We supply spraying equipment to dealers, who fit out contractors for small, steep or wet plots that a tractor can't enter. We need a folding four-rotor crop-spraying drone that one person can carry, fill and fly.

1. Carry 5 kg of spray liquid.
2. Fly 10 minutes on one battery from a full tank, landing with a fifth of the charge left.
3. Use the battery our customers own: 44.4 V, 7.5 Ah, 78 x 205 x 60 mm, 2 kg, rated 187 A, with an XT90 plug. It must come out without tools.
4. Lift at least 1.7 times the laden weight at full thrust.
5. Spray up to 1.8 litres a minute, adjustable in flight, over a swath of 2.5 m from 1.5 m above the crop. No dripping when shut off.
6. Take canister caps on the tank: S55 x 5 to fill, S40 x 4 at the outlet.
7. Measure no more than 2 m across the blade tips in flight.
8. Fold without tools to stand within 650 x 650 mm and 750 mm high. An arm that is let go must not drop on a hand.
9. Weigh no more than 12.5 kg with battery and empty tank.
10. Survive a laden landing at three times its weight.
11. Work in its own spray and in light rain. The electronics must stay closed when the tank comes off for cleaning.
12. Give the pilot a forward picture in poor light, and show from a distance which end is the front.
13. We need 200 a year. They will be built by a small metalworking shop, which has no composite laminating and can take on three new mould tools at most.

# The design

I start with weight, because everything hangs on it. My budget is 10.2 kg dry with the battery. The shop can't laminate carbon, so plates and tubes will be aluminium, and that may add a kilogram. I therefore size the lift for 11.2 kg dry and 16.2 kg at take-off, which is 159 N, or 40 N a rotor. Item 4 then asks for 68 N a rotor at full thrust. I set 75 N.

**Rotors**

I choose 620 mm propellers on flat outrunners of the 6215 size, 170 rpm a volt, without gearing. Such a motor gives about 0.056 N m an ampere, so a controller limit of 40 A means 2.2 N m. I expect 75 N from that at about 5,050 rpm. Hover takes 2.2 x 40/75 = 1.2 N m, which is all of the continuous rating. A larger propeller looks tempting for efficiency, but at equal thrust its torque grows with its diameter: 700 mm would need 1.3 N m. I stay at 620.

The rotor axes stand 1,200 mm apart on the diagonal and 849 mm from their neighbours, so 229 mm remains between tips. Over the tips the craft measures 1,200 + 620 = 1,820 mm.

We buy stators, magnets and 698 bearings. The shop turns the bases and bells and grinds the shafts. The blades are moulded in PA6-GF30, one tool for each hand. At 5,500 rpm a 40 g blade pulls 0.04 x 0.143 x 576² = 1.9 kN on its pivot. Its 24 mm eye, 8 mm thick and cored, has about 108 mm² across the hole, so it sees 18 MPa. The 8 mm posts of the 7075 hub are harder pressed. I estimate 340 MPa at their feet, which is why each foot has a 1 mm radius and a cap plate ties the tops.

**Which way the arms fold**

Folding upward puts the motors over 900 mm high, against a limit of 750. Folding sideways about upright pins lays front and rear arms along the same side of the deck, where each wants some 440 mm. Lift would also work through the play of those pins. So the arms fold down, about a level pin 22 mm under the tube's axis.

That choice pays in flight. Thrust gives 75 N x 0.385 m = 29 N m at the pin, and it presses the two end faces together above it. With the contact about 37 mm over the pin, faces and pin carry 0.8 kN. The latch on top carries only the arm's own weight on the ground. One flank of its hook is a 4 degree wedge that a spring drives over the catch pin to take up play.

It also sets the height. The pin stands 458 mm above the ground, and the mount's nose lies 439 mm beyond it. Folded to 85 degrees, the nose hangs about 20 mm clear. The legs are 436 mm long so that mounts and nozzles pass over the skids.

An arm weighs about 3.5 N m on its hinge when level. Two disc springs would squeeze its flanged phenolic bushes with 1,100 N, for about 2.8 N m of friction. That can't hold the arm, which would gather speed before it stopped. A third disc spring raises the squeeze to 1,650 N and the friction to 4.2 N m, which should hold the arm where it is let go while the bushes are dry. The blades swing back along the arm.

**Arms and deck**

The arm is a 30 x 1.5 mm tube in 6061. From the socket's end to the rotor's axis is 327 mm, so 75 x 0.327 = 24.5 N m on 912 mm³ gives 27 MPa, and the tube's own bending lets the rotor rise about 1 mm.

A single 2 mm deck plate would have to take 33 N m on an ear 42 mm wide, or over 1,000 MPa. Two plates with 40 mm between them turn that moment into a push and a pull of 790 N. Through the 64 mm² left beside the lower plate's screw and drain holes this is 12 MPa. I make both plates in 7075 and screw a milled root block between them at each arm. The space between the plates becomes the electronics bay. Four panels close it, bonded below and sealed with foam above, and there are drains in the floor.

Sockets, roots and mounts are milled, and sheet parts are laser-cut, since 200 sets a year don't justify more tools. The third mould goes to the tank.

**Tank, battery and spray**

The tank hangs between the legs and the battery lies on top of it, so the heavy items stay near the middle. There is 123 mm between tank and deck for a 60 mm pack. Two straps round the tank rails hold it, and moulded beads stop it lengthwise. The filler sits on a nose ahead of the deck, where a canister can reach it.

A separate spray boom would need its own fold. Instead a drop tube hangs under each front motor, which sets the nozzles 840 mm apart. Two 110-025 tips pass 2 litres a minute at 3 bar. At 1.8 litres they need 2.4 bar, and I allow 0.7 bar for hoses and valves. The bought diaphragm pump has its relief valve at 4 bar. Its speed sets the flow, a meter reads it, and each nozzle has an anti-drip valve.

**Wiring**

Hover draws about 41 A at the budgeted mass and 45 A at 16.2 kg. Four rotors at their limit draw about 130 A, within the pack's 187 A. The XT90 plug bears that only in bursts, since it is rated 90 A continuous and 180 A peak. Each arm carries two power wires and a signal lead inside its tube to a controller in the motor mount, whose cover is the heat sink. The pin lies below the wires, so folding draws out 27 mm of lead; slack in the tube supplies it. Pump, meter and satellite aerial plug in under the deck, so the bay stays shut when the tank comes off.

**Building and service**

The tank is fitted first with pump, rails and clamps. The legs go up through the clamps, and the deck goes on their sockets. Each arm is built up with its motor and pinned to its root. Panels and top plate follow, then hoses and battery. Propellers go on last, after a test without them, and only then is each hinge nut set to 4.2 N m of friction, so that its arm stays up when let go. A damaged arm comes off at its pin, its power plug and its signal lead, with the top plate lifted; a front arm also comes off its hose.

**Check against the brief**

- Payload: met. The tank's straight part holds 3.5 litres and its taper about 2.
- Flight time: missed at 16.2 kg, by my estimate. 333 Wh x 0.8 / 1,550 W mean gives 10.3 minutes at the budgeted 15.2 kg. Hover power grows with mass to the power of 1.5, so the extra kilogram raises the mean to at least 1,705 W and leaves 9.4 minutes at most. Both figures need a flight test. The dry mass must come down to 10.4 kg, where 1,550 x (10.4/10.2)^1.5 = 1,596 W leaves 10 minutes. Otherwise the buyer must accept the shorter flight.
- Battery: met; straps and plug need no tools.
- Lift: 300/159 = 1.9, to be confirmed on a thrust stand.
- Flow: to be tested. The pump's 3.5 litres a minute is its open flow, and 1.8 litres need about 3.1 bar. Dripping: to be tested with the anti-drip valves. Swath: to be tested. The fans reach 5 m from that height, but their even part is narrower.
- Caps: met, with necks threaded 55 x 5 and 40 x 4 mm. Span: met, 1.82 m.
- Folded size: met, about 535 mm square and 674 mm high. Folding without tools: met, since latches, rubber bands and nozzle are worked by hand. Arm drop: to be tested on a front arm, the heavier kind, with wet bushes, since it depends on friction. A front arm carries some 90 g more for spraying, so 4.2 N m stands against 3.5 + 0.09 x 9.81 x 0.385 = 3.8 N m. At 1,650 N, 3.8 N m takes a friction coefficient of about 0.26, and wet phenolic may well give less. The hinge then needs seals, or a catch that holds without friction. Neither is in the model yet, and one must be worked out before release.
- Mass: met, at 10.2 kg budgeted and 11.2 kg with the kilogram that aluminium may add.
- Landing: to be tested. At three times the weight a leg takes 119 N, which gives 77 MPa at its socket. Each leg also brings 119 x 0.152 = 18 N m to the deck. Over the socket's 26 mm the lower plate alone would see about 1,000 MPa. How much the arm roots, spacers and tank clamps take off it has to be worked out before release, and the socket's foot widened if that is too little. The deck around the sockets needs a drop test.
- Spray and rain: to be tested. Closed bay with the tank off: met.
- Picture and heading: to be tested at dusk and at a distance. A camera between two lamps and red front mounts provide for them.
- Shop limits: met, with three moulds and no laminating.

Some weak spots stay open. Four rotors can't lose one and stay level, so the buyer must be asked whether contractors can keep people out from under the craft. Hover uses the motor's whole continuous rating. A burnt motor brings the craft down, so one must first hold 1.2 N m for 10 minutes in summer heat on the stand, or get a larger, heavier stator. The battery plug is the only isolator, and the radio does the disarming. A hand at the filler would then be close to live rotors, so the flight controller blocks the motor signals when the battery is plugged in and each time the radio disarms. The pilot fills the tank and then presses the arming button in the rear panel. The controller is set to free the signals only 15 s later, since a hand at the button is about as close to the rear rotors. Before folding, a rubber band must come off each hinge, and the front left nozzle takes half a turn to clear its skid. Blades and hub posts need an overspeed test before anyone stands near them.

**What holds up release**

The model that follows doesn't have the saving of 11.2 - 10.4 = 0.8 kg that 10 minutes of flight need. How much of it the plates, arm roots and motor mounts can give up and stay strong enough has to be worked out. The same goes for the deck's strength at the leg sockets and for the hinges' seals or catch. The wet test of a front arm, the motor's heat run and the overspeed test hold up its release, and so does the flight time unless the buyer accepts it.

design.py (build123d, millimetres) builds the pieces and their assembly, and ends with product, the parts list, where each made piece names the folder of its shop programs. Its other words: bodies: what moves as one, the first standing still; joins: how the copies of a body hold; joints: a tree, each at 0 in the pose drawn; stops: copies that meet at the end of a range; springs: their two ends; cables: drawn only; order: each copy with the way it comes from, and how far; show: about six seconds of the product at work; yearly: how many are made in a year; spec: the ratings, loads, sizes and flows of such a product; drives: what moves each axis; tools: tool points with their payload; balances: it walks, flies, swims or balances. Part 1 of 3:

FILE: design.py
"""Folding four-rotor crop sprayer, 5 litres. The camera faces -y; the craft's left is +x."""

import functools
import math

from build123d import *


UP = (Align.CENTER, Align.CENTER, Align.MIN)
DOWN = (Align.CENTER, Align.CENTER, Align.MAX)
PITCH = {3: 0.5, 4: 0.7, 5: 0.8}
THREAD, LEAD = 7.5, 0.4  # depth of blind M3 threads, and the chamfer that leads a pin or tube in
CLEAR = {3: 3.4, 4: 4.5}
SIDES = (-1, 1)
CORNERS = [(-1, -1), (1, -1), (-1, 1), (1, 1)]


def sin(degrees):
    return math.sin(math.radians(degrees))


def cos(degrees):
    return math.cos(math.radians(degrees))


def four(x, y):
    return [(i * x, j * y) for i, j in CORNERS]


# Landing gear. A leg's frame has z up its tube and x outward; its origin lies on the bottom plate.
LEG_X, LEG_Y, SPLAY = 88, 100, 19
LEG_D, LEG_WALL, LEG_LENGTH = 18, 1, 436  # the folding mounts and nozzles pass just over the skids
SEAT_PLAY = 0.1  # of a tube in its socket, for the bond or the clamp
LEG_SEAT, LEG_BOLT = 15, 29  # down the leg to its upper end and to its cross bolt
SHOE_X, SHOE_WIDE, SHOE_R, SHOE_DEEP = (-21, 13), 26, 4, 13  # head of the leg socket
SHOE_BOSS_D, SHOE_LENGTH, SHOE_FLATS = 24, 40, 23
SHOE_SCREWS = [(x, y) for x in (-13, 9) for y in (-8, 8)]
TEE_WIDE, TEE_NECK_D, TEE_SHOULDER, TEE_TOP, TEE_SEAT, TEE_SCREW = 23, 22, 18, 34, 16.5, 12.75
TEE_PLAY = 0.2  # the tee's jaws close furthest at the leg, so its seat has more play than the skid's and both are gripped
SLIT, FLAT_WIDE = 1.6, 8  # clamping slits, and flats under cross bolts
SKID_LENGTH, SLEEVE_D, SLEEVE_BORE, PLUG_HEAD = 494, 32, 17.4, 3
SLEEVE_LENGTH = SKID_LENGTH / 2 + PLUG_HEAD - LEG_Y - TEE_WIDE / 2
LEG_RUN = LEG_SEAT + LEG_LENGTH + TEE_SEAT
LEG_HOLE = LEG_LENGTH + LEG_SEAT - LEG_BOLT
SKID_X = LEG_X + LEG_RUN * sin(SPLAY)

# Centre body
DECK_Z = SLEEVE_D / 2 + LEG_RUN * cos(SPLAY)  # underside of the bottom plate
PLATE, GAP = 2, 40
FLOOR_Z = DECK_Z + PLATE
ARM_Z = FLOOR_Z + GAP / 2
TOP_Z = FLOOR_Z + GAP + PLATE
DECK_X, DECK_Y, DECK_R, EAR_WIDE, EAR_END, EAR_ROOT_R = 120, 131, 2, 42, 192.5, 12
PANEL_INSET, PANEL_PLAY, SIDE_LENGTH, END_LENGTH = 3, 0.15, 198, 174
TAB, SIDE_TABS, END_TABS = 12, (-75, 0, 75), (-65, 65)
SEAL_WIDE, SEAL_T, SEAL_GAP, SEAL_SHORT = 5, 3, 2, 4  # foam strips, squeezed by a third between the panels and the top plate
DRAIN_X, DECK_DRAINS = -31, [(-100, 25), (100, 25)]  # under each arm root's window, and in the deck
SPACERS = four(50, 88) + four(105, 53)
HANDLE_X, HANDLE_SCREW_Y, HANDLE_RISE, HANDLE_WIDE, HANDLE_T, KEEPER_T = 96, 22, 15, 25, 2, 4
MAST_Y, MAST_D, MAST_LENGTH = -110, 5, 143
FOOT_D, FOOT_T, FOOT_POST_D, FOOT_HIGH, FOOT_SEAT, FOOT_SCREWS = 34, 3, 12, 30, 12, four(9, 9)
CUP_D, CUP_T, CUP_STEM_D, CUP_HIGH, CUP_SEAT = 26, 2, 8, 12, 8
GPS_D, GPS_HIGH = 63, 13
CAMERA_WIDE, CAMERA_HIGH, CAMERA_DEEP, LAMP_X, CAMERA_SCREW_X = 98, 32, 27, 36, 24
AERIAL_HOLE, AERIAL_OUT, AERIAL_DROP = 6.5, 22, 112  # the hole takes an SMA bulkhead socket, 1/4-36
CAMERA_WAY = 12
LEAD_HOLE, LEADS = 10.2, {"Meter": (-70, 34, 120), "Pump": (70, 34, 60), "Aerial": (-34, -104, -120)}  # M8 panel sockets, IEC 61076-2-104: x, y and the plug's heading
LEAD_TAIL, LEAD_PLUG_Z, LEAD_PLUG_BEND, LEAD_PLUG_ARM = 10, 1.5, 19, 24
INLET_Y, INLET_CUT, INLET_HALF, INLET_SCREW_X, XT90_PITCH, XT90_PIN = 108, (22.4, 11.4), 7, 16, 11, 4.5  # XT90 panel socket
HOSE_TEE_Y, HOSE_TEE_HIGH, HOSE_TEE_SCREWS = -121, 13, [(-10, 10), (10, 10)]
BUTTON_X, BUTTON_D, BUTTON_HOLE, BUTTON_DEEP = -36, 12, 12.2, 20  # the arming button, M12 x 1, in the rear panel's frame

# Electronics
BOARD_Y, BOARD_SIZE, BOARD_T, BOARD_R, BOARD_LIFT, BOARD_HOLE, BOARD_HOLES = 36, (96, 84), 1.6, 4, 5, 3.2, four(43, 37)
BOARD_TOP = FLOOR_Z + BOARD_LIFT + BOARD_T
XT60_PITCH, XT60_PIN, XT60_HIGH, ARM_SOCKETS = 7.2, 4.5, 16, four(38, 13)
BATTERY_PADS, BATTERY_PAD_HOLE = [(-11, 32), (11, 32)], 4.5
BOARD_PLUGS, PLUG_HIGH = {"power module": (29, -35), "pump": (13, -35), "signal": (-6, -35), "camera": (-24, -35), "arming button": (28, 35)}, 10
PAD_T = 2
MODULES = {"Flight controller": ((0, -52), (72, 48, 17)), "Power module": ((80, -16), (34, 53, 14)), "Receiver": ((-80, -24), (36, 50, 14))}

# Arms. An arm's frame has x along its tube, from a point on the centre line of the craft.
ARM_ANGLE, ARM_Y, JOINT_X, MOTOR_X = 44, 15, 198, 590
ARM_D, ARM_WALL = 30, 1.5
# The hinge is measured from its stop faces.
ROOT_LENGTH, ROOT_WIDE, ROOT_WALL, ROOT_FACE, ROOT_WINDOW, WINDOW_R, ROOT_BORE = 58, 40, 5, 10, 22, 4.5, 22
ROOT_SCREWS = [(x, y) for x in (-51, -31, -11) for y in (-15.5, 15.5)]
RIB_GROOVES, GROOVE_WIDE, GROOVE_DEEP = (-41, -21), 9, 6
PIVOT, PIVOT_D, FOLD = (7, -22), 6, 85  # the stop keeps the two spray tips apart
FORK_R, FORK_IN, FORK_PLAY, FORK_OUT, CHIN_Z = 6.5, 10, 0.2, 17, -33
CATCH, LATCH_PIVOT, DOWEL_D, DOWEL_BORE = (13, 33), (30, 30), 4, 4.03  # the pins are bonded, so that the lugs carry no hoop stress
LUG_R, LUG_IN, LUG_OUT, LUG_FOOT, LUG_ROOT_R, LUG_ROOM = 5, 4.25, 9, 24, 3.5, 0.5
SOCKET_D, SOCKET_LENGTH, SOCKET_SEAT, SOCKET_BORE, SOCKET_BOLT, SOCKET_FLATS = 35, 65, 20, 25, 29, 34
KEEL_R, KEEL_END, KEEL_LEDGE, KEEL_SOLE = 6.5, 31, (11, -15), (3, 16)
BUSH_D, BUSH_FIT, BUSH_BORE, BUSH_LENGTH, BUSH_FLANGE_D, BUSH_T = 8, 0.04, PIVOT_D + 0.03, 8, 13, FORK_IN - LUG_OUT  # the bore closes to size as the bush is pressed in
SADDLE_X, SADDLE_HALF = (23, 49), 10
LATCH_T, LATCH_BORE, LATCH_OPEN, HOOK_R, HOOK_SLOT, HOOK_CORNER, HOOK_JAW = 8, 4.1, 25, 9.5, 4.3, 1.6, 15
HOOK_WEDGE, HOOK_SPARE = 4, 6  # degrees: the slope of the slot's outer flank, and how far the slot runs on past the pin
LATCH_HEEL, LATCH_TIP, LEVER_T = (48, 29), (60, 38), 5.5
SADDLE_Z = LATCH_PIVOT[1] + (LATCH_HEEL[1] - LATCH_PIVOT[1]) * cos(LATCH_OPEN) - (LATCH_HEEL[0] - LATCH_PIVOT[0]) * sin(LATCH_OPEN)  # the heel stops on it
SPRING_X, SPRING_D, SPRING_WIRE, SPRING_FREE, SPRING_COILS, SPRING_SEAT, SPRING_SINK, SPRING_WELL = 42, 5.5, 0.7, 20, 9.5, 6, 3, 5  # 9 N shut, which is 4 N at the thumb
SPRING_FITTED = LATCH_HEEL[1] - SADDLE_Z + SPRING_SINK + SPRING_WELL
PIN_HEAD_D, PIN_HEAD, PIN_LIFT, PIN_FLATS, PIN_SHOULDER_D, PIN_PLAY = 15, 2.5, 0.5, 2 * PIVOT[0] - 0.2, 9, 0.05
PIN_THREAD, PIN_END, PIN_RELIEF_D, PIN_RELIEF = 5, 9, 3.9, 1.3  # M5
# The hinge's nut squeezes three nested disc springs to 1650 N. The bushes' flanges then hold the arm with about 4.2 N m, against 3.5 N m of weight when level, 3.8 for a front arm, and 0.6 when folded.
HINGE_DISC, HINGE_DISCS, HINGE_SQUEEZE = (12.5, 6.2, 0.7, 0.3), 3, 0.2  # DIN 2093 A 12.5: outside, bore, thickness, cone
HINGE_STACK = HINGE_DISCS * HINGE_DISC[2] + HINGE_DISC[3] - HINGE_SQUEEZE
PIN_SHOULDER, PIN_SHANK = FORK_OUT - FORK_IN + PIN_LIFT, FORK_IN + FORK_OUT + HINGE_STACK - PIN_LIFT
HOSE_D, HOSE_WALL, FEED_D, HOSE_DROP, CLIP_WIDE, CLIPS_X = 6, 1, 8, 27, 5, (268, 466)
WRAP_X, WRAP_T = (274, 452), 0.8

# Motor mount, measured from the motor's axis
MOUNT_HIGH, MOUNT_WALL, MOUNT_FLOOR, MOUNT_RECESS, MOUNT_R = 35, 2.2, 3, 2, 6.5
MOUNT_SIDE, MOUNT_NOSE = [(-75, 23), (-72, 23), (-42, 44), (42, 34)], 54
NECK_END, NECK_D, NECK_SEAT, NECK_WAY, NECK_EAR, NECK_R, NECK_SLIT_END = -112, 34.5, -69, 24, 7, 6.5, -86
NECK_X, NECK_HALF = MOUNT_SIDE[0]
NECK_SCREWS, NECK_SPOT_D, NECK_SPOT_Z, NECK_PIN_X = [(x, y) for x in (-106, -94) for y in (-19, 19)], 6.5, 6.5, -81
BAY_X, BAY_R, BOSS_R = -64, 6.5, 4
COVER_T, COVER_INSET, COVER_DRAIN, COVER_SCREWS = 2, 1, (45, 0), [(-39, -38), (-39, 38), (37, -29.5), (37, 29.5)]
MOTOR_Z = MOUNT_HIGH / 2 - MOUNT_RECESS
MOTOR_PCD, SHAFT_WAY, PHASE_X, PHASE_WAY = 40, 16, -23, 13  # four M4, as on 6215 motors
ESC_X, ESC_SIZE, ESC_SCREW_X, ESC_PAD = -4, (70, 36, 15), 28, 0.5
BULLET_D, BULLET_LENGTH, BULLET_X, BULLET_YS, BULLET_Z = 3.5, 12, 6, (-1.5, -8, -14.5), 19  # the controller's three phase sockets
TUBE_X = JOINT_X + SOCKET_SEAT
TUBE_LENGTH, TUBE_HOLES = MOTOR_X + NECK_SEAT - TUBE_X, (SOCKET_BOLT - SOCKET_SEAT, MOTOR_X + NECK_PIN_X - TUBE_X)

# Motor, measured from its seat
BASE_D, BASE_T, BASE_STEP_D, BASE_TUBE_D, BASE_HIGH, BASE_BORE = 66, 7, 30, 24.95, 27.5, 16.5
AIR_WIDE, AIR_DEEP = 10, 4  # channels under the base, from its rim to its vents
BEARING_D, BEARING_W, BEARING_RING, BEARING_FIT, LOWER_BEARING = 19, 6, 11.5, 0.015, 3  # 698 with C3 clearance in N7 seats, which stay tight to 85 C; retaining compound holds them above that
WAVE_D, WAVE_T, WAVE_HIGH, SHIM_T = 14, 0.15, 0.6, 0.5  # a wave washer preloads both bearings with 30 N
STATOR_D, STATOR_BORE, STATOR_Z, STATOR_HIGH, SLOTS, POLES, END_TURN = 62, 25, 10.5, 15, 24, 28, 2
CAN_D, CAN_BORE, CAN_Z, MAGNET_BORE, BOND = 70, 66.2, 8, 62.8, 0.05  # the can's wall returns the magnets' flux
BELL_Z, BELL_RIM, BELL_TOP, BELL_CROWN_D, BELL_SPIGOT, BELL_INSIDE = 28.5, 32, 35, 54, 2.5, 63
SPOKES, SPOKE_WIDE, VENT_RADII, VENT_R = 6, 7, (15.5, 30.5), 3
SHAFT_D, SHAFT_SEAT_D, SHAFT_FIT, SHAFT_HEAD_D, SHAFT_HEAD, SHAFT_END = 8, 8.5, 0.03, 10, 2.5, 0.5
CIRCLIP_D, CIRCLIP_T, CIRCLIP_GROOVE = 7.6, 0.8, 0.9  # DIN 471 for 8 mm
CIRCLIP_Z, JOURNAL_D = LOWER_BEARING - CIRCLIP_T + CIRCLIP_GROOVE, SHAFT_D - 0.01  # g6: the shaft slides through the bearings by hand

# Propeller
BLADE_X, BLADE_T, BLADE_EYE_R, BLADE_SWING, WASHER_D, WASHER_T = 21, 8, 12, 90, 18, 0.5  # at 5500 rpm a blade pulls 2 kN: 18 MPa across its eye
EYE_RING_R, EYE_RIB, EYE_WEB, EYE_TIP, EYE_DRAFT = 7.6, 2.6, 3.4, 42, 1  # the eye's boss runs out in a V, and is cored from both sides
# The cap, screwed down on the posts, squeezes a disc spring on each blade to 300 N. That holds it with about 200 N mm, against 50 N mm of weight.
BLADE_DISC, BLADE_SQUEEZE = (16, 8.2, 0.6, 0.45), 0.25  # DIN 2093 B 16
HUB_T, HUB_BLOCK, HUB_R, POST_D, POST_PLAY, CAP_T, HUB_SCREWS = 4, (17, 28), 1, 8, 0.25, 2.5, four(5, 9)
POST_R = 1  # at the foot of each post; the washers' bore and the chamfer in the blade's eye clear it
HUB_HIGH, HUB_BORE = HUB_T + BLADE_T + 3 * WASHER_T + sum(BLADE_DISC[2:]) - BLADE_SQUEEZE, SHAFT_HEAD_D + 0.1
BLADE_ROWS = [  # from the pivot, leading edge, trailing edge, twist, thickness, thickness of the edges
    (16, 12.5, -12.5, 0, 4, 3.9),
    (25, 13, -16, 7, 4.2, 2.6),
    (39, 15, -28, 18, 4.4, 1.2),
    (58, 17, -36, 21, 4.3, 1),
    (90, 17, -35, 18, 4.1, 1),
    (150, 15, -29, 12, 3.5, 1),
    (220, 11, -21, 9, 2.7, 1),
    (272, 7.5, -14.5, 7, 2.1, 1),
    (289, 3, -11, 7, 1.7, 1),
]
BLADE_STATIONS, CAMBER = (16, 20, 25, 31, 39, 48, 58, 72, 90, 115, 150, 185, 220, 250, 272, 283, 289), 0.035
ROTOR_ANGLES, ROTOR_HANDS = (-51, 13, -1, 25), (1, -1, -1, 1)  # 1: anticlockwise from above

# Drop tubes, measured from the mount's cover
FLANGE_X, FLANGE_T, FLANGE_SCREW_Y, FLANGE_EAR_R, FLANGE_R, FLANGE_BOSS_D, FLANGE_HIGH = -6, 3, 25, 5, 13, 20, 28
FLANGE_FLAT, FLANGE_PORT, PORT_THREAD, FLANGE_SEAT, FLANGE_WAY, WAY_DEEP = (-11, 5), 11, 6.5, 17, 6, 10  # the port is M5
DROP_D, DROP_WALL, DROP_LENGTH, NOZZLE_SEAT, NOZZLE_LENGTH, VALVE_ANGLES = 16, 1, 130, 30, 44, (-12, -25)
SWIVEL_Z, SWIVEL_D, SWIVEL_LENGTH = -4, 10, 8
FITTING_LENGTH, STUB_LENGTH, STUB_IN, JOINER_LENGTH = 19, 34, 14, 36

# Tank and what it carries. The clamp's foot is measured level from the middle of its collar.
CLAMP_DOWN, CLAMP_D, CLAMP_HIGH, CLAMP_ARM, CLAMP_EAR, CLAMP_SCREW_X, CLAMP_R = 108, 24, 26, 16, (22, 12), 17, 4.5
CLAMP_TOE, CLAMP_SOLE, CLAMP_FOOT_T, CLAMP_INSTEP, CLAMP_HOLE, CLAMP_RAIL = -43, -18, 6, -30, -37, (-20, -8)
CLAMP_X, CLAMP_Z = LEG_X + CLAMP_DOWN * sin(SPLAY), DECK_Z - CLAMP_DOWN * cos(SPLAY)
RAIL_D, RAIL_LENGTH, RAIL_THREAD = 8, 2 * LEG_Y - CLAMP_ARM, 11
RAIL_X, RAIL_Z = CLAMP_X + CLAMP_RAIL[0], CLAMP_Z + CLAMP_RAIL[1]
INSERT_D, INSERT_DEEP, INSERT_HEAD_D, INSERT_PROUD, POCKET_D, POCKET_DEEP = 5.7, 8, 8, 1, 5.6, 9.5  # M4 inserts, heat-set in blind pockets instead of moulded in
TANK_BOSS_D, TANK_BOSS = 16, 2  # under the clamps' feet
TANK_CLEAR, TANK_WASHER = 6, 0.8  # wide holes under washers take up the moulding's scatter; the screws get 1.2 N m
TANK_Z = CLAMP_Z + CLAMP_SOLE - INSERT_PROUD - TANK_BOSS  # its top
TANK_WALL, TANK_R, TANK_CREASE, TANK_DEEP = 3, 9, 64, 138
TANK_PLAN = [(88, -119), (115, -47), (115, 52), (88, 124)]  # half of the plan, inside the corner radius
TANK_KEEL = [(29, -50), (38, -26), (38, 38), (29, 62)]
NOSE_PLAN, NOSE_CHIN, NOSE_DROP = [(14, -222), (29, -205), (41, -100)], (-100, -76), 7
FILLER_Y, FILLER_D, FILLER_HIGH, FILLER_PITCH = -194, 55, 22, 5  # takes a canister cap S55 x 5
OUTLET_Y, OUTLET_D, OUTLET_HIGH, OUTLET_PITCH = -28, 40, 14, 4  # takes a canister cap S40 x 4
RIDGE, CREST, FLANK, NECK_TURNS, CAP_PLAY = 1.5, 0.9, 30, 2, 0.4  # the necks' threads
TANK_SCREWS, KEEL_SCREWS = four(CLAMP_X + CLAMP_HOLE, LEG_Y), [(x, y) for x in (-20, 20) for y in (14, 56)]
PUMP_Y, PUMP_DROP, PUMP_PORT, PUMP_FEET, PUMP_LIFT = 74, 32, (-70, 42), [(x, y) for x in (-54, 60) for y in (-35, 35)], 4
PUMP_HEAD_X, PUMP_HEAD_SCREWS, CLINCH_HOLE = -84, four(19, 19), 5.4
PUMP_PLATE_X, PUMP_PLATE_Y, PUMP_PLATE_R = (-64, 118), (5, 118), 8
PUMP_PLATE_Z = TANK_Z - TANK_DEEP - INSERT_PROUD - PUMP_LIFT - PLATE
BATTERY_SIZE, BATTERY_Y, BATTERY_R = (78, 205, 60), 0, 5
LIP_Y, LIP_HIGH, LIP_LENGTH = 111, 4, 56  # beads on the tank that stop the battery at both ends
STRAP_T, STRAPS = 1.5, {"Front strap": (-50, 25), "Rear strap": (47, 38)}
METER_CLIP_Y, METER_AT, METER_PORT = 76, (-27, -22, 8), 30
PUMP_LEAD_D, THIN_LEAD_D, LEG_TIE, MAST_TIE = 4, 3.5, 62, 85  # the ties' places, down the leg and up from the top plate
SHORT_TAPE, LONG_TAPE = (128, 178), (150, 440)  # from and to, down the leg


# Features and outlines that several pieces share


def aim(at, way):
    return Location(Plane(origin=at, z_dir=way))


def rod(at, way, d, length, mode=Mode.ADD):
    with Locations(aim(at, way)):
        Cylinder(d / 2, length, align=UP, mode=mode)


def hole(at, way, d, depth):
    rod(at, way, d, depth, Mode.SUBTRACT)


def drilled(at, way, d, depth):
    """A blind hole that ends in the drill's point."""
    hole(at, way, d, depth)
    with Locations(aim(Vector(at) + Vector(way) * depth, way)):
        Cone(d / 2, 0, d / 2 / math.tan(math.radians(59)), align=UP, mode=Mode.SUBTRACT)


def tapped(at, way, size, depth):
    """A blind thread, drilled three pitches deeper."""
    drilled(at, way, size - PITCH[size], depth + 3 * PITCH[size])
    hole(at, way, size, depth)


def lead_in(at, way, d):
    with Locations(aim(at, way)):
        Cone(d / 2 + LEAD, d / 2, LEAD, align=UP, mode=Mode.SUBTRACT)


def turned(*points, mode=Mode.ADD):
    """Revolves an outline of (radius, z) about z."""
    with BuildSketch(Plane.XZ) as outline:
        Polygon(*points, align=None)
    revolve(outline.sketch, Axis.Z, mode=mode)


def tangent(point, centre, radius, side):
    """Where a line from the point touches the circle; side 1 is anticlockwise of the point."""
    x, y = point[0] - centre[0], point[1] - centre[1]
    angle = math.degrees(math.atan2(y, x) + side * math.acos(radius / math.hypot(x, y)))
    return centre[0] + radius * cos(angle), centre[1] + radius * sin(angle)


def lug(centre, radius, first, last):
    """Adds a round lug that runs out to two points, given anticlockwise about it."""
    with Locations(centre):
        Circle(radius)
    Polygon(centre, tangent(first, centre, radius, -1), first, last, tangent(last, centre, radius, 1), align=None)


def near(vertices, *points):
    return [min(vertices, key=lambda v: math.dist((v.X, v.Y), p)) for p in points]


def both(half):
    """A closed outline from its half at +x."""
    return [*half, *((-x, y) for x, y in reversed(half))]


def make_tube(d, wall, length):
    with BuildPart() as tube:
        with BuildSketch():
            Circle(d / 2)
            Circle(d / 2 - wall, mode=Mode.SUBTRACT)
        extrude(amount=length)
    return tube.part


# Frames
ARMS = [Location((0, j * ARM_Y, ARM_Z), (0, 0, math.degrees(math.atan2(j * sin(ARM_ANGLE), i * cos(ARM_ANGLE))))) for i, j in CORNERS]
HINGES = [arm * Pos(JOINT_X, 0, 0) for arm in ARMS]
MOUNTS = [arm * Pos(MOTOR_X, 0, 0) for arm in ARMS]
MOTORS = [mount * Pos(0, 0, MOTOR_Z) for mount in MOUNTS]
ROTORS = [Location(motor.position, (0, 0, angle)) for motor, angle in zip(MOTORS, ROTOR_ANGLES)]
HUBS = [rotor * Pos(0, 0, BELL_TOP) for rotor in ROTORS]
BLADES = [[hub * Rot(0, 0, turn) * Pos(BLADE_X, 0, HUB_T + WASHER_T + BLADE_T / 2) for turn in (0, 180)] for hub in HUBS]
COVERS = [mount * Pos(0, 0, -MOUNT_HIGH / 2 - COVER_T) for mount in MOUNTS]
STANDS = [Location((i * LEG_X, j * LEG_Y, DECK_Z), (0, 0, 90 - 90 * i)) for i, j in CORNERS]
LEGS = [stand * Rot(0, -SPLAY, 0) for stand in STANDS]
LEVEL = Rot(0, SPLAY, 0)  # the level frame, seen from a leg's


def spot(frame, x=0, y=0, z=0):
    return (frame * Pos(x, y, z)).position


def plan(frames, points):
    return [tuple(spot(frame, x, y))[:2] for frame in frames for x, y in points]


ROOT_HOLES, SHOE_HOLES = plan(HINGES, ROOT_SCREWS), plan(STANDS, SHOE_SCREWS)
HANDLE_HOLES = four(HANDLE_X, HANDLE_SCREW_Y)
MAST_HOLES = [(x, MAST_Y + y) for x, y in FOOT_SCREWS]
BOARD_POSTS = [(x, BOARD_Y + y) for x, y in BOARD_HOLES]
INLET_HOLES = [(i * INLET_SCREW_X, INLET_Y) for i in SIDES]
HOSE_TEE_HOLES = [(x, HOSE_TEE_Y + y) for x, y in HOSE_TEE_SCREWS]
TOP_HOLES = ROOT_HOLES + SPACERS + HANDLE_HOLES + MAST_HOLES
BOTTOM_HOLES = ROOT_HOLES + SPACERS + SHOE_HOLES + BOARD_POSTS + INLET_HOLES + HOSE_TEE_HOLES + plan(HINGES, [(DRAIN_X, 0)]) + DECK_DRAINS
MOTOR_SCREWS = [(MOTOR_PCD / 2 * cos(a), MOTOR_PCD / 2 * sin(a)) for a in range(45, 360, 90)]
BASE_VENTS = [(PHASE_X * cos(a), PHASE_X * sin(a)) for a in range(0, 360, 90)]
ESC_SCREWS = [(ESC_X + i * ESC_SCREW_X, 0) for i in SIDES]
FLANGE_SCREWS = [(0, i * FLANGE_SCREW_Y) for i in SIDES]
PUMP_HOLES = [(x, PUMP_Y + y) for x, y in PUMP_FEET]


# Centre body


def deck_outline():
    with BuildSketch() as deck:
        Rectangle(2 * DECK_X, 2 * DECK_Y)
        with Locations(*(Location((0, arm.position.Y), arm.orientation.Z) for arm in ARMS)):
            Rectangle(EAR_END, EAR_WIDE, align=(Align.MIN, Align.CENTER))
        tips = deck.vertices().filter_by(lambda v: abs(v.X) > DECK_X + 1 or abs(v.Y) > DECK_Y + 1)
        roots = [v for v in deck.vertices() if v not in tips]
        fillet(roots, EAR_ROOT_R)
        fillet(near(deck.vertices(), *((v.X, v.Y) for v in tips)), DECK_R)
    return deck.sketch


def make_top_plate():
    with BuildPart() as plate:
        extrude(deck_outline(), PLATE)
        with Locations(*TOP_HOLES):
            Hole(CLEAR[3] / 2)
        with BuildSketch(), Locations(*(Pos(0, 0, -ARM_Z) * hinge for hinge in HINGES)):  # notches for the catch lugs
            RectangleRounded(2 * (ROOT_FACE + LUG_ROOM), 2 * (LUG_OUT + LUG_ROOM), 1)
        extrude(amount=PLATE, mode=Mode.SUBTRACT)
    return plate.part


def make_bottom_plate():
    with BuildPart() as plate:
        extrude(deck_outline(), PLATE)
        with Locations(*BOTTOM_HOLES):
            Hole(CLEAR[3] / 2)
        with Locations(*((x, y) for x, y, _ in LEADS.values())):
            Hole(LEAD_HOLE / 2)
        with BuildSketch():
            with Locations((0, INLET_Y)):
                RectangleRounded(*INLET_CUT, DECK_R)
            with Locations(*((i * (DECK_X - PANEL_INSET), y) for i in SIDES for y in SIDE_TABS)):
                SlotCenterToCenter(TAB, PLATE + 2 * PANEL_PLAY, rotation=90)
            with Locations(*((x, j * (DECK_Y - PANEL_INSET)) for j in SIDES for x in END_TABS)):
                SlotCenterToCenter(TAB, PLATE + 2 * PANEL_PLAY)
        extrude(amount=PLATE, mode=Mode.SUBTRACT)
    return plate.part


def panel_outline(length, tabs):
    """It stands on the bottom plate, with its tabs in the slots, and is bonded along that edge and to the arm roots with sealant."""
    with BuildSketch() as panel:
        with Locations((0, -GAP / 2)):
            Rectangle(length, GAP - SEAL_GAP, align=(Align.CENTER, Align.MIN))
        with Locations(*((x, -GAP / 2) for x in tabs)):
            Rectangle(TAB, PLATE, align=(Align.CENTER, Align.MAX))
        chamfer(panel.vertices().group_by(Axis.Y)[0], 2 * LEAD)
    return panel.sketch


def make_side_panel():
    with BuildPart() as panel:
        extrude(panel_outline(SIDE_LENGTH, SIDE_TABS), PLATE)
        Hole(AERIAL_HOLE / 2)
    return panel.part


def make_front_panel():
    with BuildPart() as panel:
        extrude(panel_outline(END_LENGTH, END_TABS), PLATE)
        Hole(CAMERA_WAY / 2)
        with Locations(*((i * CAMERA_SCREW_X, 0) for i in SIDES)):
            Hole(CLEAR[3] / 2)
    return panel.part


def make_rear_panel():
    with BuildPart() as panel:
        extrude(panel_outline(END_LENGTH, END_TABS), PLATE)
        with Locations((BUTTON_X, 0)):
            Hole(BUTTON_HOLE / 2)
    return panel.part


def make_distribution_board():
    with BuildPart() as board:
        with BuildSketch():
            RectangleRounded(*BOARD_SIZE, BOARD_R)
        extrude(amount=BOARD_T)
        with Locations(*BOARD_HOLES):
            Hole(BOARD_HOLE / 2)
        with Locations(*((x, y + j * XT60_PITCH / 2) for x, y in ARM_SOCKETS for j in SIDES)):
            Hole(XT60_PIN / 2)
        with Locations(*BATTERY_PADS):
            Hole(BATTERY_PAD_HOLE / 2)
    return board.part


def make_mast_foot():
    post = FOOT_POST_D / 2
    with BuildPart() as foot:
        turned((0, 0), (FOOT_D / 2, 0), (FOOT_D / 2, FOOT_T), (post, FOOT_T), (post, FOOT_HIGH - 6), (post - 2, FOOT_HIGH), (0, FOOT_HIGH))
        hole((0, 0, FOOT_HIGH), (0, 0, -1), MAST_D + SEAT_PLAY, FOOT_HIGH - FOOT_SEAT)
        with Locations(*FOOT_SCREWS):
            Hole(CLEAR[3] / 2)
    return foot.part


def make_mast():
    with BuildPart() as mast:
        Cylinder(MAST_D / 2, MAST_LENGTH, align=UP)
    return mast.part


def make_aerial_seat():
    stem = CUP_STEM_D / 2
    with BuildPart() as seat:
        turned((0, 0), (stem - 0.5, 0), (stem, 0.5), (stem, CUP_HIGH - CUP_T - 3), (stem + 3, CUP_HIGH - CUP_T), (CUP_D / 2, CUP_HIGH - CUP_T), (CUP_D / 2, CUP_HIGH), (0, CUP_HIGH))
        hole((0, 0, 0), (0, 0, 1), MAST_D + SEAT_PLAY, CUP_SEAT)
    return seat.part


# Folding joint


def make_arm_root():
    """The fixed half. Lift presses the socket against its end face; the chin under it stops the folded arm."""
    with BuildPart() as root:
        with BuildSketch(Plane.XY.offset(-GAP / 2)):
            Rectangle(ROOT_LENGTH, ROOT_WIDE, align=(Align.MAX, Align.CENTER))
            with Locations(((ROOT_WALL - ROOT_LENGTH - ROOT_FACE) / 2, 0)):
                RectangleRounded(ROOT_LENGTH - ROOT_WALL - ROOT_FACE, ROOT_WINDOW, WINDOW_R, mode=Mode.SUBTRACT)
            with Locations(*((x, j * ROOT_WIDE / 2) for x in RIB_GROOVES for j in SIDES)):
                SlotOverall(2 * GROOVE_DEEP, GROOVE_WIDE, rotation=90, mode=Mode.SUBTRACT)
        extrude(amount=GAP)
        Box(ROOT_WALL, ROOT_WIDE, -CHIN_Z, align=(Align.MAX, Align.CENTER, Align.MAX))  # the chin; its edge keys the pin's head
        with BuildSketch(Plane.XZ):  # fork
            lug(PIVOT, FORK_R, (0, PIVOT[1] + FORK_R), (0, CHIN_Z))
        extrude(amount=FORK_OUT, both=True)
        with BuildSketch(Plane.XZ) as lugs:  # catch lugs
            lug(CATCH, LUG_R, (-ROOT_FACE, LUG_FOOT), (0, GAP / 2))
            Polygon((-ROOT_FACE, GAP / 4), (0, GAP / 4), (0, GAP / 2), (-ROOT_FACE, LUG_FOOT), align=None)
            fillet(near(lugs.vertices(), (0, GAP / 2)), LUG_ROOT_R)
        extrude(amount=LUG_OUT, both=True)
        with Locations((0, FORK_PLAY / 2, PIVOT[1])):
            Box(4 * PIVOT[0], 2 * FORK_IN + FORK_PLAY, 4 * FORK_R, align=(Align.MIN, Align.CENTER, Align.CENTER), mode=Mode.SUBTRACT)
        with Locations((0, 0, GAP / 2)):
            Box(ROOT_LENGTH, 2 * LUG_IN, GAP, align=UP, mode=Mode.SUBTRACT)
        Box(GAP, 2 * LUG_IN, GAP, align=(Align.MIN, Align.CENTER, Align.MIN), mode=Mode.SUBTRACT)
        hole((0, 0, 0), (-1, 0, 0), ROOT_BORE, ROOT_FACE + WINDOW_R)
        lead_in((0, 0, 0), (-1, 0, 0), ROOT_BORE)
        hole((-ROOT_LENGTH, 0, 0), (1, 0, 0), ROOT_BORE, ROOT_WALL + WINDOW_R)
        for (x, z), d, half in ((PIVOT, PIVOT_D, FORK_OUT), (PIVOT, PIN_SHOULDER_D, FORK_OUT), (CATCH, DOWEL_BORE, LUG_OUT)):
            hole((x, half, z), (0, -1, 0), d, half if d == PIN_SHOULDER_D else 2 * half)
            lead_in((x, half, z), (0, -1, 0), d)
        for x, y in ROOT_SCREWS:
            for k in SIDES:
                tapped((x, y, k * GAP / 2), (0, 0, -k), 3, THREAD)
    return root.part


def make_arm_socket():
    """The moving half, which takes the arm's tube."""
    radius, (ledge_y, ledge_z) = SOCKET_D / 2, KEEL_LEDGE
    toe, heel = ((PIVOT[0] - PIVOT[0] * cos(FOLD) + run * sin(FOLD), PIVOT[1] - PIVOT[0] * sin(FOLD) - run * cos(FOLD)) for run in KEEL_SOLE)
    with BuildPart() as socket:
        rod((0, 0, 0), (1, 0, 0), SOCKET_D, SOCKET_LENGTH)
        with BuildSketch(Plane.YZ):
            lug((0, 0), radius, (-ledge_y, ledge_z), (ledge_y, ledge_z))
        extrude(amount=KEEL_END)
        with BuildSketch(Plane.YZ.offset(SADDLE_X[0])):
            lug((0, 0), radius, (SADDLE_HALF, SADDLE_Z), (-SADDLE_HALF, SADDLE_Z))
        extrude(amount=SADDLE_X[1] - SADDLE_X[0])
        with BuildSketch(Plane.XZ):  # keel: its sole meets the root's chin when the arm is folded
            with Locations(PIVOT):
                Circle(KEEL_R)
            Polygon(tangent(toe, PIVOT, KEEL_R, -1), toe, heel, (KEEL_END, PIVOT[1]), (KEEL_END, ledge_z + 1), (PIVOT[0] - KEEL_R, ledge_z + 1), (PIVOT[0] - KEEL_R, PIVOT[1]), align=None)
        extrude(amount=LUG_OUT, both=True)
        with BuildSketch(Plane.XZ):  # latch lugs
            with Locations(LATCH_PIVOT):
                Circle(LUG_R)
                Rectangle(2 * LUG_R, LATCH_PIVOT[1] - SADDLE_Z, align=(Align.CENTER, Align.MAX))
        extrude(amount=LUG_OUT, both=True)
        with Locations((LATCH_PIVOT[0], 0, SADDLE_Z)):
            Box(4 * LUG_R, 2 * LUG_IN, GAP, align=UP, mode=Mode.SUBTRACT)
        hole((0, 0, 0), (1, 0, 0), SOCKET_BORE, SOCKET_SEAT)
        lead_in((0, 0, 0), (1, 0, 0), SOCKET_BORE)
        hole((SOCKET_SEAT, 0, 0), (1, 0, 0), ARM_D + SEAT_PLAY, SOCKET_LENGTH)
        lead_in((SOCKET_LENGTH, 0, 0), (-1, 0, 0), ARM_D + SEAT_PLAY)
        for (x, z), d in ((PIVOT, BUSH_D), (LATCH_PIVOT, DOWEL_BORE)):
            hole((x, LUG_OUT, z), (0, -1, 0), d, 2 * LUG_OUT)
            for j in SIDES:
                lead_in((x, j * LUG_OUT, z), (0, -j, 0), d)
        hole((SOCKET_BOLT, radius, 0), (0, -1, 0), CLEAR[3], SOCKET_D)
        with Locations(*((SOCKET_BOLT, j * (SOCKET_FLATS / 2 + 1), 0) for j in SIDES)):
            Box(FLAT_WIDE, 2, SOCKET_D, mode=Mode.SUBTRACT)
        hole((SPRING_X, 0, SADDLE_Z), (0, 0, -1), SPRING_SEAT, SPRING_WELL)
    return socket.part


def make_latch():
    """The slot's outer flank is a self-locking wedge, which the spring drives over the pin until the arm has no play; the nose is a ramp that rides over the pin."""
    (px, pz), (heel_x, heel_z), (tip_x, tip_z) = LATCH_PIVOT, LATCH_HEEL, LATCH_TIP
    reach, angle = math.dist(CATCH, LATCH_PIVOT), math.degrees(math.atan2(CATCH[1] - pz, CATCH[0] - px))
    end, jaw, inner = angle - math.degrees(math.asin(DOWEL_D / 2 / reach)) - HOOK_SPARE, angle + HOOK_JAW, reach + DOWEL_D / 2 - HOOK_SLOT
    arc = lambda r, a: (px + r * cos(a), pz + r * sin(a))
    flank = lambda a, out=0: arc(reach + DOWEL_D / 2 + reach * math.radians(a - angle) * sin(HOOK_WEDGE) / cos(HOOK_WEDGE) + out, a)
    hump = lambda a: (CATCH[0] + HOOK_R * cos(a), CATCH[1] + HOOK_R * sin(a))
    belly, back, knee = (px + 7, heel_z), (px - 4, heel_z + LEVER_T), (heel_x - 1, heel_z + LEVER_T)
    toe = (SADDLE_X[0] + 1, SADDLE_Z + 0.5)  # keeps the spring loaded while the arm is folded
    with BuildPart() as latch:
        with BuildSketch(Plane.XZ) as side:
            with BuildLine():
                ThreePointArc(hump(160), hump(90), tangent(back, CATCH, HOOK_R, 1))
                Polyline(tangent(back, CATCH, HOOK_R, 1), back, knee, (tip_x - 1, tip_z + 2.5), LATCH_TIP, LATCH_HEEL, belly, tangent(belly, LATCH_PIVOT, LUG_R, -1))
                ThreePointArc(tangent(belly, LATCH_PIVOT, LUG_R, -1), arc(LUG_R, -60), tangent(toe, LATCH_PIVOT, LUG_R, 1))
                Polyline(tangent(toe, LATCH_PIVOT, LUG_R, 1), toe, arc(inner, jaw))
                ThreePointArc(arc(inner, jaw), arc(inner, angle), arc(inner, end))
                Line(arc(inner, end), flank(end))
                ThreePointArc(flank(end), flank(angle), flank(jaw))
                Polyline(flank(jaw), flank(jaw, 1.2), hump(160))
            make_face()
            fillet(near(side.vertices(), back, knee, belly), 3)
            fillet(near(side.vertices(), arc(inner, end), flank(end)), HOOK_CORNER)
            fillet(near(side.vertices(), LATCH_TIP, (tip_x - 1, tip_z + 2.5)), 1)
        extrude(amount=LATCH_T / 2, both=True)
        hole((px, LATCH_T, pz), (0, -1, 0), LATCH_BORE, 2 * LATCH_T)
        hole((SPRING_X, 0, heel_z), (0, 0, 1), SPRING_SEAT, SPRING_SINK)
    return latch.part


def make_hinge_pin():
    """Its shoulder slides in one cheek of the fork and presses the socket's bushes against the other. A flat of its head lies against the root, so that the arm can't turn the nut."""
    head, shoulder, shank, relief, thread = PIN_HEAD_D / 2, (PIN_SHOULDER_D - PIN_PLAY) / 2, (PIVOT_D - PIN_PLAY) / 2, PIN_RELIEF_D / 2, PIN_THREAD / 2
    top, start, end = PIN_SHOULDER + PIN_HEAD, -PIN_SHANK - PIN_RELIEF, -PIN_SHANK - PIN_END
    with BuildPart() as pin:
        turned((0, top), (head, top), (head, PIN_SHOULDER), (shoulder, PIN_SHOULDER), (shoulder, 0), (shank, 0), (shank, LEAD - PIN_SHANK), (shank - LEAD, -PIN_SHANK),
               (relief, -PIN_SHANK), (relief, start), (thread, start), (thread, end + 0.5), (thread - 0.5, end), (0, end))
        with Locations(*((i * (PIN_FLATS / 2 + 1), 0, top) for i in SIDES)):
            Box(2, PIN_HEAD_D, PIN_HEAD, align=DOWN, mode=Mode.SUBTRACT)
    return pin.part


def make_hinge_bush():
    """The pin sits in its bore, and the socket is braked by its flange."""
    bore, seat, flange = BUSH_BORE / 2, (BUSH_D + BUSH_FIT) / 2, BUSH_FLANGE_D / 2
    with BuildPart() as bush:
        turned((bore, BUSH_T), (flange, BUSH_T), (flange, 0), (seat, 0), (seat, LEAD - BUSH_LENGTH), (seat - LEAD, -BUSH_LENGTH), (bore, -BUSH_LENGTH))
    return bush.part


def make_latch_spring():
    return make_tube(SPRING_D, SPRING_WIRE, SPRING_FITTED)


# Arm


def make_arm_tube():
    with BuildPart() as tube:
        add(make_tube(ARM_D, ARM_WALL, TUBE_LENGTH))
        for z in TUBE_HOLES:
            hole((0, ARM_D, z), (0, -1, 0), CLEAR[3], 2 * ARM_D)
    return tube.part


def mount_outline(inset=0.0, start=NECK_X, radius=MOUNT_R):
    """The mount's plan, drawn in by inset and cut square at start."""
    tip_x, tip_y = MOUNT_SIDE[-1]
    with BuildSketch() as outline:
        with BuildLine():
            Polyline(*reversed(MOUNT_SIDE), *((x, -y) for x, y in MOUNT_SIDE))
            ThreePointArc((tip_x, tip_y), (MOUNT_NOSE, 0), (tip_x, -tip_y))
        make_face()
        if inset:
            offset(amount=-inset, kind=Kind.INTERSECTION)
            split(bisect_by=Plane.YZ.offset(start))
        fillet(outline.vertices().filter_by(lambda v: inset or v.X > start + 1), radius)
    return outline.sketch


def make_motor_mount():
    """A box for the speed controller, open below, with a slit neck that clamps the tube."""
    half, radius = MOUNT_HIGH / 2, NECK_D / 2
    with BuildPart() as mount:
        extrude(mount_outline(), half, both=True)
        with BuildSketch(Plane.YZ.offset(NECK_END)) as neck:
            Circle(radius)
            Rectangle(2 * NECK_HALF, 2 * NECK_EAR)
            fillet(neck.vertices().filter_by(lambda v: abs(abs(v.Y) - NECK_EAR) < 0.01 and abs(v.X) < radius), NECK_R)
        extrude(amount=NECK_X - NECK_END)
        with BuildSketch(Plane.XY.offset(half)):
            add(mount_outline(MOUNT_WALL, BAY_X, BAY_R))
        extrude(amount=-MOUNT_RECESS, mode=Mode.SUBTRACT)
        with BuildSketch(Plane.XY.offset(-half)) as bay:
            add(mount_outline(MOUNT_WALL, BAY_X, BAY_R))
            with Locations(*COVER_SCREWS):
                Circle(BOSS_R, mode=Mode.SUBTRACT)
            offset(amount=-BAY_R)
            offset(amount=BAY_R)
        extrude(amount=half + MOTOR_Z - MOUNT_FLOOR, mode=Mode.SUBTRACT)
        hole((NECK_END, 0, 0), (1, 0, 0), ARM_D + SEAT_PLAY, NECK_SEAT - NECK_END)
        lead_in((NECK_END, 0, 0), (1, 0, 0), ARM_D + SEAT_PLAY)
        hole((NECK_SEAT, 0, 0), (1, 0, 0), NECK_WAY, BAY_X + BAY_R - NECK_SEAT)
        with Locations((NECK_END, 0, 0)):
            Box(NECK_SLIT_END - NECK_END, 3 * NECK_HALF, SLIT, align=(Align.MIN, Align.CENTER, Align.CENTER), mode=Mode.SUBTRACT)
        for x, y in NECK_SCREWS:
            hole((x, y, NECK_SPOT_Z), (0, 0, 1), NECK_SPOT_D, half)
            hole((x, y, 0), (0, 0, 1), CLEAR[3], half)
            hole((x, y, 0), (0, 0, -1), 3, half)
        hole((NECK_PIN_X, NECK_HALF, 0), (0, -1, 0), 3, 2 * NECK_HALF)
        for points, d in ((MOTOR_SCREWS, CLEAR[4]), ([(0, 0)], SHAFT_WAY), ([(PHASE_X, 0)], PHASE_WAY)):
            with Locations(*points):
                Hole(d / 2)
        for x, y in COVER_SCREWS:
            tapped((x, y, -half), (0, 0, 1), 3, THREAD)
    return mount.part


def make_mount_cover():
    with BuildPart() as cover:
        extrude(mount_outline(COVER_INSET, BAY_X - 3), COVER_T)
        with Locations(COVER_DRAIN, *COVER_SCREWS, *ESC_SCREWS, *((FLANGE_X + x, y) for x, y in FLANGE_SCREWS)):
            Hole(CLEAR[3] / 2)
    return cover.part


# Motor


def make_motor_base():
    seat, bore, tube, step = (BEARING_D - BEARING_FIT) / 2, BASE_BORE / 2, BASE_TUBE_D / 2, BASE_STEP_D / 2
    lower, upper = LOWER_BEARING + BEARING_W, BASE_HIGH - BEARING_W
    with BuildPart() as base:
        turned((seat + 0.4, 0), (BASE_D / 2 - 2, 0), (BASE_D / 2, 2), (BASE_D / 2, BASE_T), (step, BASE_T), (step, STATOR_Z), (tube, STATOR_Z), (tube, BASE_HIGH - 0.5), (tube - 0.5, BASE_HIGH),
               (seat + 0.4, BASE_HIGH), (seat, BASE_HIGH - 0.4), (seat, upper), (bore, upper), (bore, lower), (seat, lower), (seat, 0.4))
        with Locations(*MOTOR_SCREWS):
            Hole(2)
        with Locations(*BASE_VENTS):
            Hole(PHASE_WAY / 2)
        with PolarLocations(-PHASE_X, len(BASE_VENTS)):
            Box(BASE_D / 2, AIR_WIDE, AIR_DEEP, align=(Align.MIN, Align.CENTER, Align.MIN), mode=Mode.SUBTRACT)
    return base.part


def make_bell():
    """The corner inside its spigot takes the balancing putty."""
    spigot, (inner, outer) = (CAN_BORE - BOND) / 2, VENT_RADII
    with BuildPart() as bell:
        turned((SHAFT_SEAT_D / 2, BELL_Z), (BELL_INSIDE / 2, BELL_Z), (BELL_INSIDE / 2, BELL_Z - BELL_SPIGOT), (spigot - 0.3, BELL_Z - BELL_SPIGOT), (spigot, BELL_Z - BELL_SPIGOT + 0.3), (spigot, BELL_Z),
               (CAN_D / 2, BELL_Z), (CAN_D / 2, BELL_RIM), (BELL_CROWN_D / 2, BELL_TOP), (SHAFT_SEAT_D / 2, BELL_TOP))
        with BuildSketch(Plane.XY.offset(BELL_Z)) as vents:
            Circle(outer)
            Circle(inner, mode=Mode.SUBTRACT)
            with PolarLocations(outer / 2, SPOKES):
                Rectangle(2 * outer, SPOKE_WIDE, mode=Mode.SUBTRACT)
            fillet(vents.vertices(), VENT_R)
        extrude(amount=BELL_TOP - BELL_Z, mode=Mode.SUBTRACT)
        with Locations(*HUB_SCREWS):
            Hole(1.5)
    return bell.part


def make_rotor_can():
    return make_tube(CAN_D, (CAN_D - CAN_BORE) / 2, BELL_Z - CAN_Z)


def make_motor_shaft():
    """Its head holds the bell against the thrust, and centres the propeller's hub."""
    head, seat, run, groove, top = SHAFT_HEAD_D / 2, (SHAFT_SEAT_D + SHAFT_FIT) / 2, JOURNAL_D / 2, CIRCLIP_D / 2, CIRCLIP_Z
    with BuildPart() as shaft:
        turned((0, SHAFT_END), (run - 0.4, SHAFT_END), (run, SHAFT_END + 0.4), (run, top - CIRCLIP_GROOVE), (groove, top - CIRCLIP_GROOVE), (groove, top), (run, top), (run, BELL_Z), (seat, BELL_Z + 0.5),
               (seat, BELL_TOP), (head, BELL_TOP), (head, BELL_TOP + SHAFT_HEAD), (0, BELL_TOP + SHAFT_HEAD))
    return shaft.part


# Propeller


def hub_outline():
    corner = (HUB_BLOCK[0] / 2, HUB_BLOCK[1] / 2)
    with BuildSketch() as outline:
        Rectangle(*HUB_BLOCK)
        for i in SIDES:
            lug((i * BLADE_X, 0), BLADE_EYE_R, (i * corner[0], i * corner[1]), (i * corner[0], -i * corner[1]))
    return outline.sketch


def make_propeller_hub():
    """The blades swing on its posts until they meet the block between them."""
    with BuildPart() as hub:
        extrude(hub_outline(), HUB_T)
        with BuildSketch():
            RectangleRounded(*HUB_BLOCK, HUB_R)
            with Locations((-BLADE_X, 0), (BLADE_X, 0)):
                Circle(POST_D / 2)
        extrude(amount=HUB_HIGH)
        feet = hub.edges().filter_by(GeomType.CIRCLE).filter_by_position(Axis.Z, HUB_T - POST_R, HUB_T + POST_R)
        fillet([edge for edge in feet if edge.is_closed], POST_R)
        with Locations((-BLADE_X, 0), (BLADE_X, 0)):
            Hole(2)
        with Locations(*HUB_SCREWS):
            Hole(CLEAR[3] / 2)
        hole((0, 0, 0), (0, 0, 1), HUB_BORE, HUB_HIGH)
        lead_in((0, 0, 0), (0, 0, 1), HUB_BORE)
    return hub.part


def make_hub_cap():
    with BuildPart() as cap:
        extrude(hub_outline(), CAP_T)
        with Locations((-BLADE_X, 0), (BLADE_X, 0)):
            Hole(CLEAR[4] / 2)
        with Locations(*HUB_SCREWS):
            Hole(CLEAR[3] / 2)
    return cap.part


def blade_row(x):
    """The row at x, on curves through the given rows that never overshoot them."""
    rates = [[(v - u) / (b[0] - a[0]) for u, v in zip(a, b)] for a, b in zip(BLADE_ROWS, BLADE_ROWS[1:])]
    slopes = [rates[0], *([2 * p * q / (p + q) if p * q > 0 else 0 for p, q in zip(a, b)] for a, b in zip(rates, rates[1:])), rates[-1]]
    k = max(i for i, row in enumerate(BLADE_ROWS[:-1]) if row[0] <= x)
    step = BLADE_ROWS[k + 1][0] - BLADE_ROWS[k][0]
    t = (x - BLADE_ROWS[k][0]) / step
    return [(1 + 2 * t) * (1 - t) ** 2 * a + t * (1 - t) ** 2 * step * p + t * t * (3 - 2 * t) * b + t * t * (t - 1) * step * q
            for a, b, p, q in zip(BLADE_ROWS[k], BLADE_ROWS[k + 1], slopes[k], slopes[k + 1])]

def blade_line(x, side, hand):
    """The section's upper (1) or lower (-1) face or its camber line (0), from the leading edge back."""
    _, lead, trail, twist, thick, edge = blade_row(x)
    camber, points = CAMBER * (lead - trail) * (thick - edge) / thick, []
    for u, full in ((0, 0), (0.08, 0.55), (0.3, 1), (0.55, 0.85), (0.8, 0.45), (1, 0)):
        y = lead + (trail - lead) * u
        points.append(Vector(x, hand * y, y * sin(twist) / cos(twist) + camber * 4 * u * (1 - u) + side * (edge + (thick - edge) * full) / 2))
    return Edge.make_spline(points, parameters=[0, 0.08, 0.3, 0.55, 0.8, 1])


def make_blade(hand):
    sections = []
    for x in BLADE_STATIONS:
        upper, lower = blade_line(x, 1, hand), blade_line(x, -1, hand)
        sections.append(Face(Wire([upper, Edge.make_line(upper @ 1, lower @ 1), lower, Edge.make_line(lower @ 0, upper @ 0)])))
    start, shank, _, _, tongue, _ = BLADE_ROWS[0]
    with BuildPart() as boss:
        with BuildSketch() as outline:
            lug((0, 0), BLADE_EYE_R, (EYE_TIP, -1), (EYE_TIP, 1))
        extrude(amount=BLADE_T / 2, both=True, taper=EYE_DRAFT)
        with BuildSketch(Plane.XZ):
            Polygon(*((x, j * z) for j in SIDES for x, z in ((-start, BLADE_T / 2), (BLADE_EYE_R, BLADE_T / 2), (EYE_TIP, 1))[::-j]), align=None)
        extrude(amount=start, both=True, mode=Mode.INTERSECT)
    with BuildPart() as blade:
        loft(sections)
        with BuildSketch():
            lug((0, 0), BLADE_EYE_R - 0.5, (start - 4, -shank), (start - 4, shank))
            with Locations((start, 0)):
                Rectangle(4, 2 * shank, align=(Align.MAX, Align.CENTER))
        extrude(amount=tongue / 2, both=True)
        add(boss.part)
        with BuildSketch(Plane.XY.offset(EYE_WEB / 2), -Plane.XY.offset(-EYE_WEB / 2)) as cores:
            add(outline.sketch)
            offset(amount=-EYE_RIB)
            Circle(EYE_RING_R, mode=Mode.SUBTRACT)
        extrude(amount=BLADE_T, mode=Mode.SUBTRACT)
        Hole((POST_D + POST_PLAY) / 2)
        lead_in((0, 0, -BLADE_T / 2), (0, 0, 1), POST_D + POST_PLAY)
    return blade.part


def make_ccw_blade():
    return make_blade(1)


def make_cw_blade():
    return make_blade(-1)


# Landing gear


def make_leg_socket():
    with BuildPart() as socket:
        with BuildSketch(Plane.XY.offset(-SHOE_DEEP)), Locations((sum(SHOE_X) / 2, 0)):
            RectangleRounded(SHOE_X[1] - SHOE_X[0], SHOE_WIDE, SHOE_R)
        extrude(amount=2 * SHOE_DEEP)
        split(bisect_by=Plane(LEVEL), keep=Keep.BOTTOM)
        rod((0, 0, -SHOE_LENGTH), (0, 0, 1), SHOE_BOSS_D, SHOE_LENGTH - SHOE_DEEP)
        hole((0, 0, -LEG_SEAT), (0, 0, -1), LEG_D + SEAT_PLAY, SHOE_LENGTH)
        lead_in((0, 0, -SHOE_LENGTH), (0, 0, 1), LEG_D + SEAT_PLAY)
        hole((0, SHOE_BOSS_D, -LEG_BOLT), (0, -1, 0), CLEAR[3], 2 * SHOE_BOSS_D)
        with Locations(*((0, j * (SHOE_FLATS / 2 + 1), -LEG_BOLT) for j in SIDES)):
            Box(SHOE_BOSS_D, 2, FLAT_WIDE, mode=Mode.SUBTRACT)
        for x, y in SHOE_SCREWS:
            tapped(spot(LEVEL, x, y), spot(LEVEL, z=-1), 3, THREAD)
    return socket.part


def make_leg():
    with BuildPart() as leg:
        add(make_tube(LEG_D, LEG_WALL, LEG_LENGTH))
        hole((0, LEG_D, LEG_HOLE), (0, -1, 0), CLEAR[3], 2 * LEG_D)
    return leg.part


def make_skid_tee():
    """One screw across the slit clamps both leg and skid."""
    half = TEE_WIDE / 2
    with BuildPart() as tee:
        with BuildSketch(Plane.XZ):
            Circle(half)
            Rectangle(TEE_WIDE, TEE_SHOULDER, align=(Align.CENTER, Align.MIN))
            Circle((LEG_D + SEAT_PLAY) / 2, mode=Mode.SUBTRACT)
        extrude(amount=half, both=True)
        rod((0, 0, TEE_SHOULDER), (0, 0, 1), TEE_NECK_D, TEE_TOP - TEE_SHOULDER)
        hole((0, 0, TEE_SEAT), (0, 0, 1), LEG_D + TEE_PLAY, TEE_TOP)
        lead_in((0, 0, TEE_TOP), (0, 0, -1), LEG_D + TEE_PLAY)
        lead_in((0, half, 0), (0, -1, 0), LEG_D + SEAT_PLAY)
        Box(SLIT, 2 * TEE_WIDE, TEE_TOP, align=UP, mode=Mode.SUBTRACT)
        hole((0, 0, TEE_SCREW), (1, 0, 0), CLEAR[3], half)
        hole((0, 0, TEE_SCREW), (-1, 0, 0), 3, half)
    return tee.part


def make_skid():
    return make_tube(LEG_D, LEG_WALL, SKID_LENGTH)


def make_skid_sleeve():
    return make_ring(SLEEVE_BORE, SLEEVE_D, SLEEVE_LENGTH)


# Tank


def level(u, w):
    """A point of the clamp's foot, in the leg's x and z."""
    point = spot(LEVEL, u, 0, w)
    return point.X, point.Z


def make_tank_clamp():
    half, radius, (ear, ears) = CLAMP_HIGH / 2, CLAMP_D / 2, CLAMP_EAR
    instep, top = level(CLAMP_INSTEP, CLAMP_SOLE + CLAMP_FOOT_T), (-radius - 1, half)
    with BuildPart() as clamp:
        with BuildSketch() as outline:
            Circle(radius)
            Rectangle(-2 * CLAMP_TOE, CLAMP_ARM, align=(Align.MAX, Align.CENTER))
            Rectangle(ear, ears, align=(Align.MIN, Align.CENTER))
            fillet(outline.vertices().filter_by(lambda v: abs(v.X) < radius and abs(v.Y) > 1), CLAMP_R)
            Circle((LEG_D + SEAT_PLAY) / 2, mode=Mode.SUBTRACT)
            Rectangle(ear, SLIT, align=(Align.MIN, Align.CENTER), mode=Mode.SUBTRACT)
        extrude(amount=half, both=True)
        with BuildSketch(Plane.XZ) as side:
            heel = level((CLAMP_SOLE * cos(SPLAY) + half) / sin(SPLAY), CLAMP_SOLE)
            Polygon(level(CLAMP_TOE, CLAMP_SOLE), heel, (ear, -half), (ear, half), top, instep, level(CLAMP_TOE, CLAMP_SOLE + CLAMP_FOOT_T), align=None)
            fillet(near(side.vertices(), instep), CLAMP_R)
        extrude(amount=CLAMP_D, both=True, mode=Mode.INTERSECT)
        lead_in((0, 0, half), (0, 0, -1), LEG_D + SEAT_PLAY)
        hole((CLAMP_SCREW_X, 0, 0), (0, -1, 0), CLEAR[4], ears)
        hole((CLAMP_SCREW_X, 0, 0), (0, 1, 0), 4, ears)
        hole(spot(LEVEL, CLAMP_RAIL[0], CLAMP_ARM, CLAMP_RAIL[1]), (0, -1, 0), CLEAR[4], 2 * CLAMP_ARM)
        hole(spot(LEVEL, CLAMP_HOLE, 0, CLAMP_SOLE), spot(LEVEL, z=1), TANK_CLEAR, CLAMP_FOOT_T)
    return clamp.part


def make_tank_rail():
    with BuildPart() as rail:
        Cylinder(RAIL_D / 2, RAIL_LENGTH, align=UP)
        tapped((0, 0, 0), (0, 0, 1), 4, RAIL_THREAD)
        tapped((0, 0, RAIL_LENGTH), (0, 0, -1), 4, RAIL_THREAD)
    return rail.part


def neck_thread(d, pitch, turns, play=0):
    """The turns of a neck's thread below its rim at z = 0. With play they are a cap's groove."""
    inner, outer, slope = d / 2 - RIDGE - 0.5, d / 2 + play, sin(FLANK) / cos(FLANK)
    half = lambda r: CREST / 2 + (d / 2 - r) * slope + play / 2
    with BuildPart(mode=Mode.PRIVATE) as turn:
        with BuildSketch(Plane.XZ) as section:
            Polygon((inner, -half(inner)), (outer, -half(outer)), (outer, half(outer)), (inner, half(inner)), align=None)
        sweep(section.sketch, Edge.make_helix(pitch, pitch, d / 2), is_frenet=True)
    return [Pos(0, 0, -(n + 1.6) * pitch) * turn.part for n in range(turns)]


FILLER_RIM, OUTLET_RIM = Pos(0, FILLER_Y, FILLER_HIGH - NOSE_DROP), Pos(0, OUTLET_Y, -TANK_DEEP - OUTLET_HIGH) * Rot(0, 180, 0)
NECKS = [(FILLER_RIM, FILLER_D, FILLER_HIGH, FILLER_PITCH), (OUTLET_RIM, OUTLET_D, OUTLET_HIGH, OUTLET_PITCH)]


INSERTS = [Pos(x, y, TANK_BOSS) for x, y in TANK_SCREWS] + [Pos(x, y, -TANK_DEEP) * Rot(180, 0, 0) for x, y in KEEL_SCREWS]


def make_tank_insert():
    """Its head stands on z = 0 and takes the screw's load, so that no plastic is squeezed."""
    body, head = INSERT_D / 2, INSERT_HEAD_D / 2
    with BuildPart() as insert:
        turned((2, INSERT_PROUD), (head, INSERT_PROUD), (head, 0), (body, 0), (body, LEAD - INSERT_DEEP), (body - LEAD, -INSERT_DEEP), (2, -INSERT_DEEP))
    return insert.part
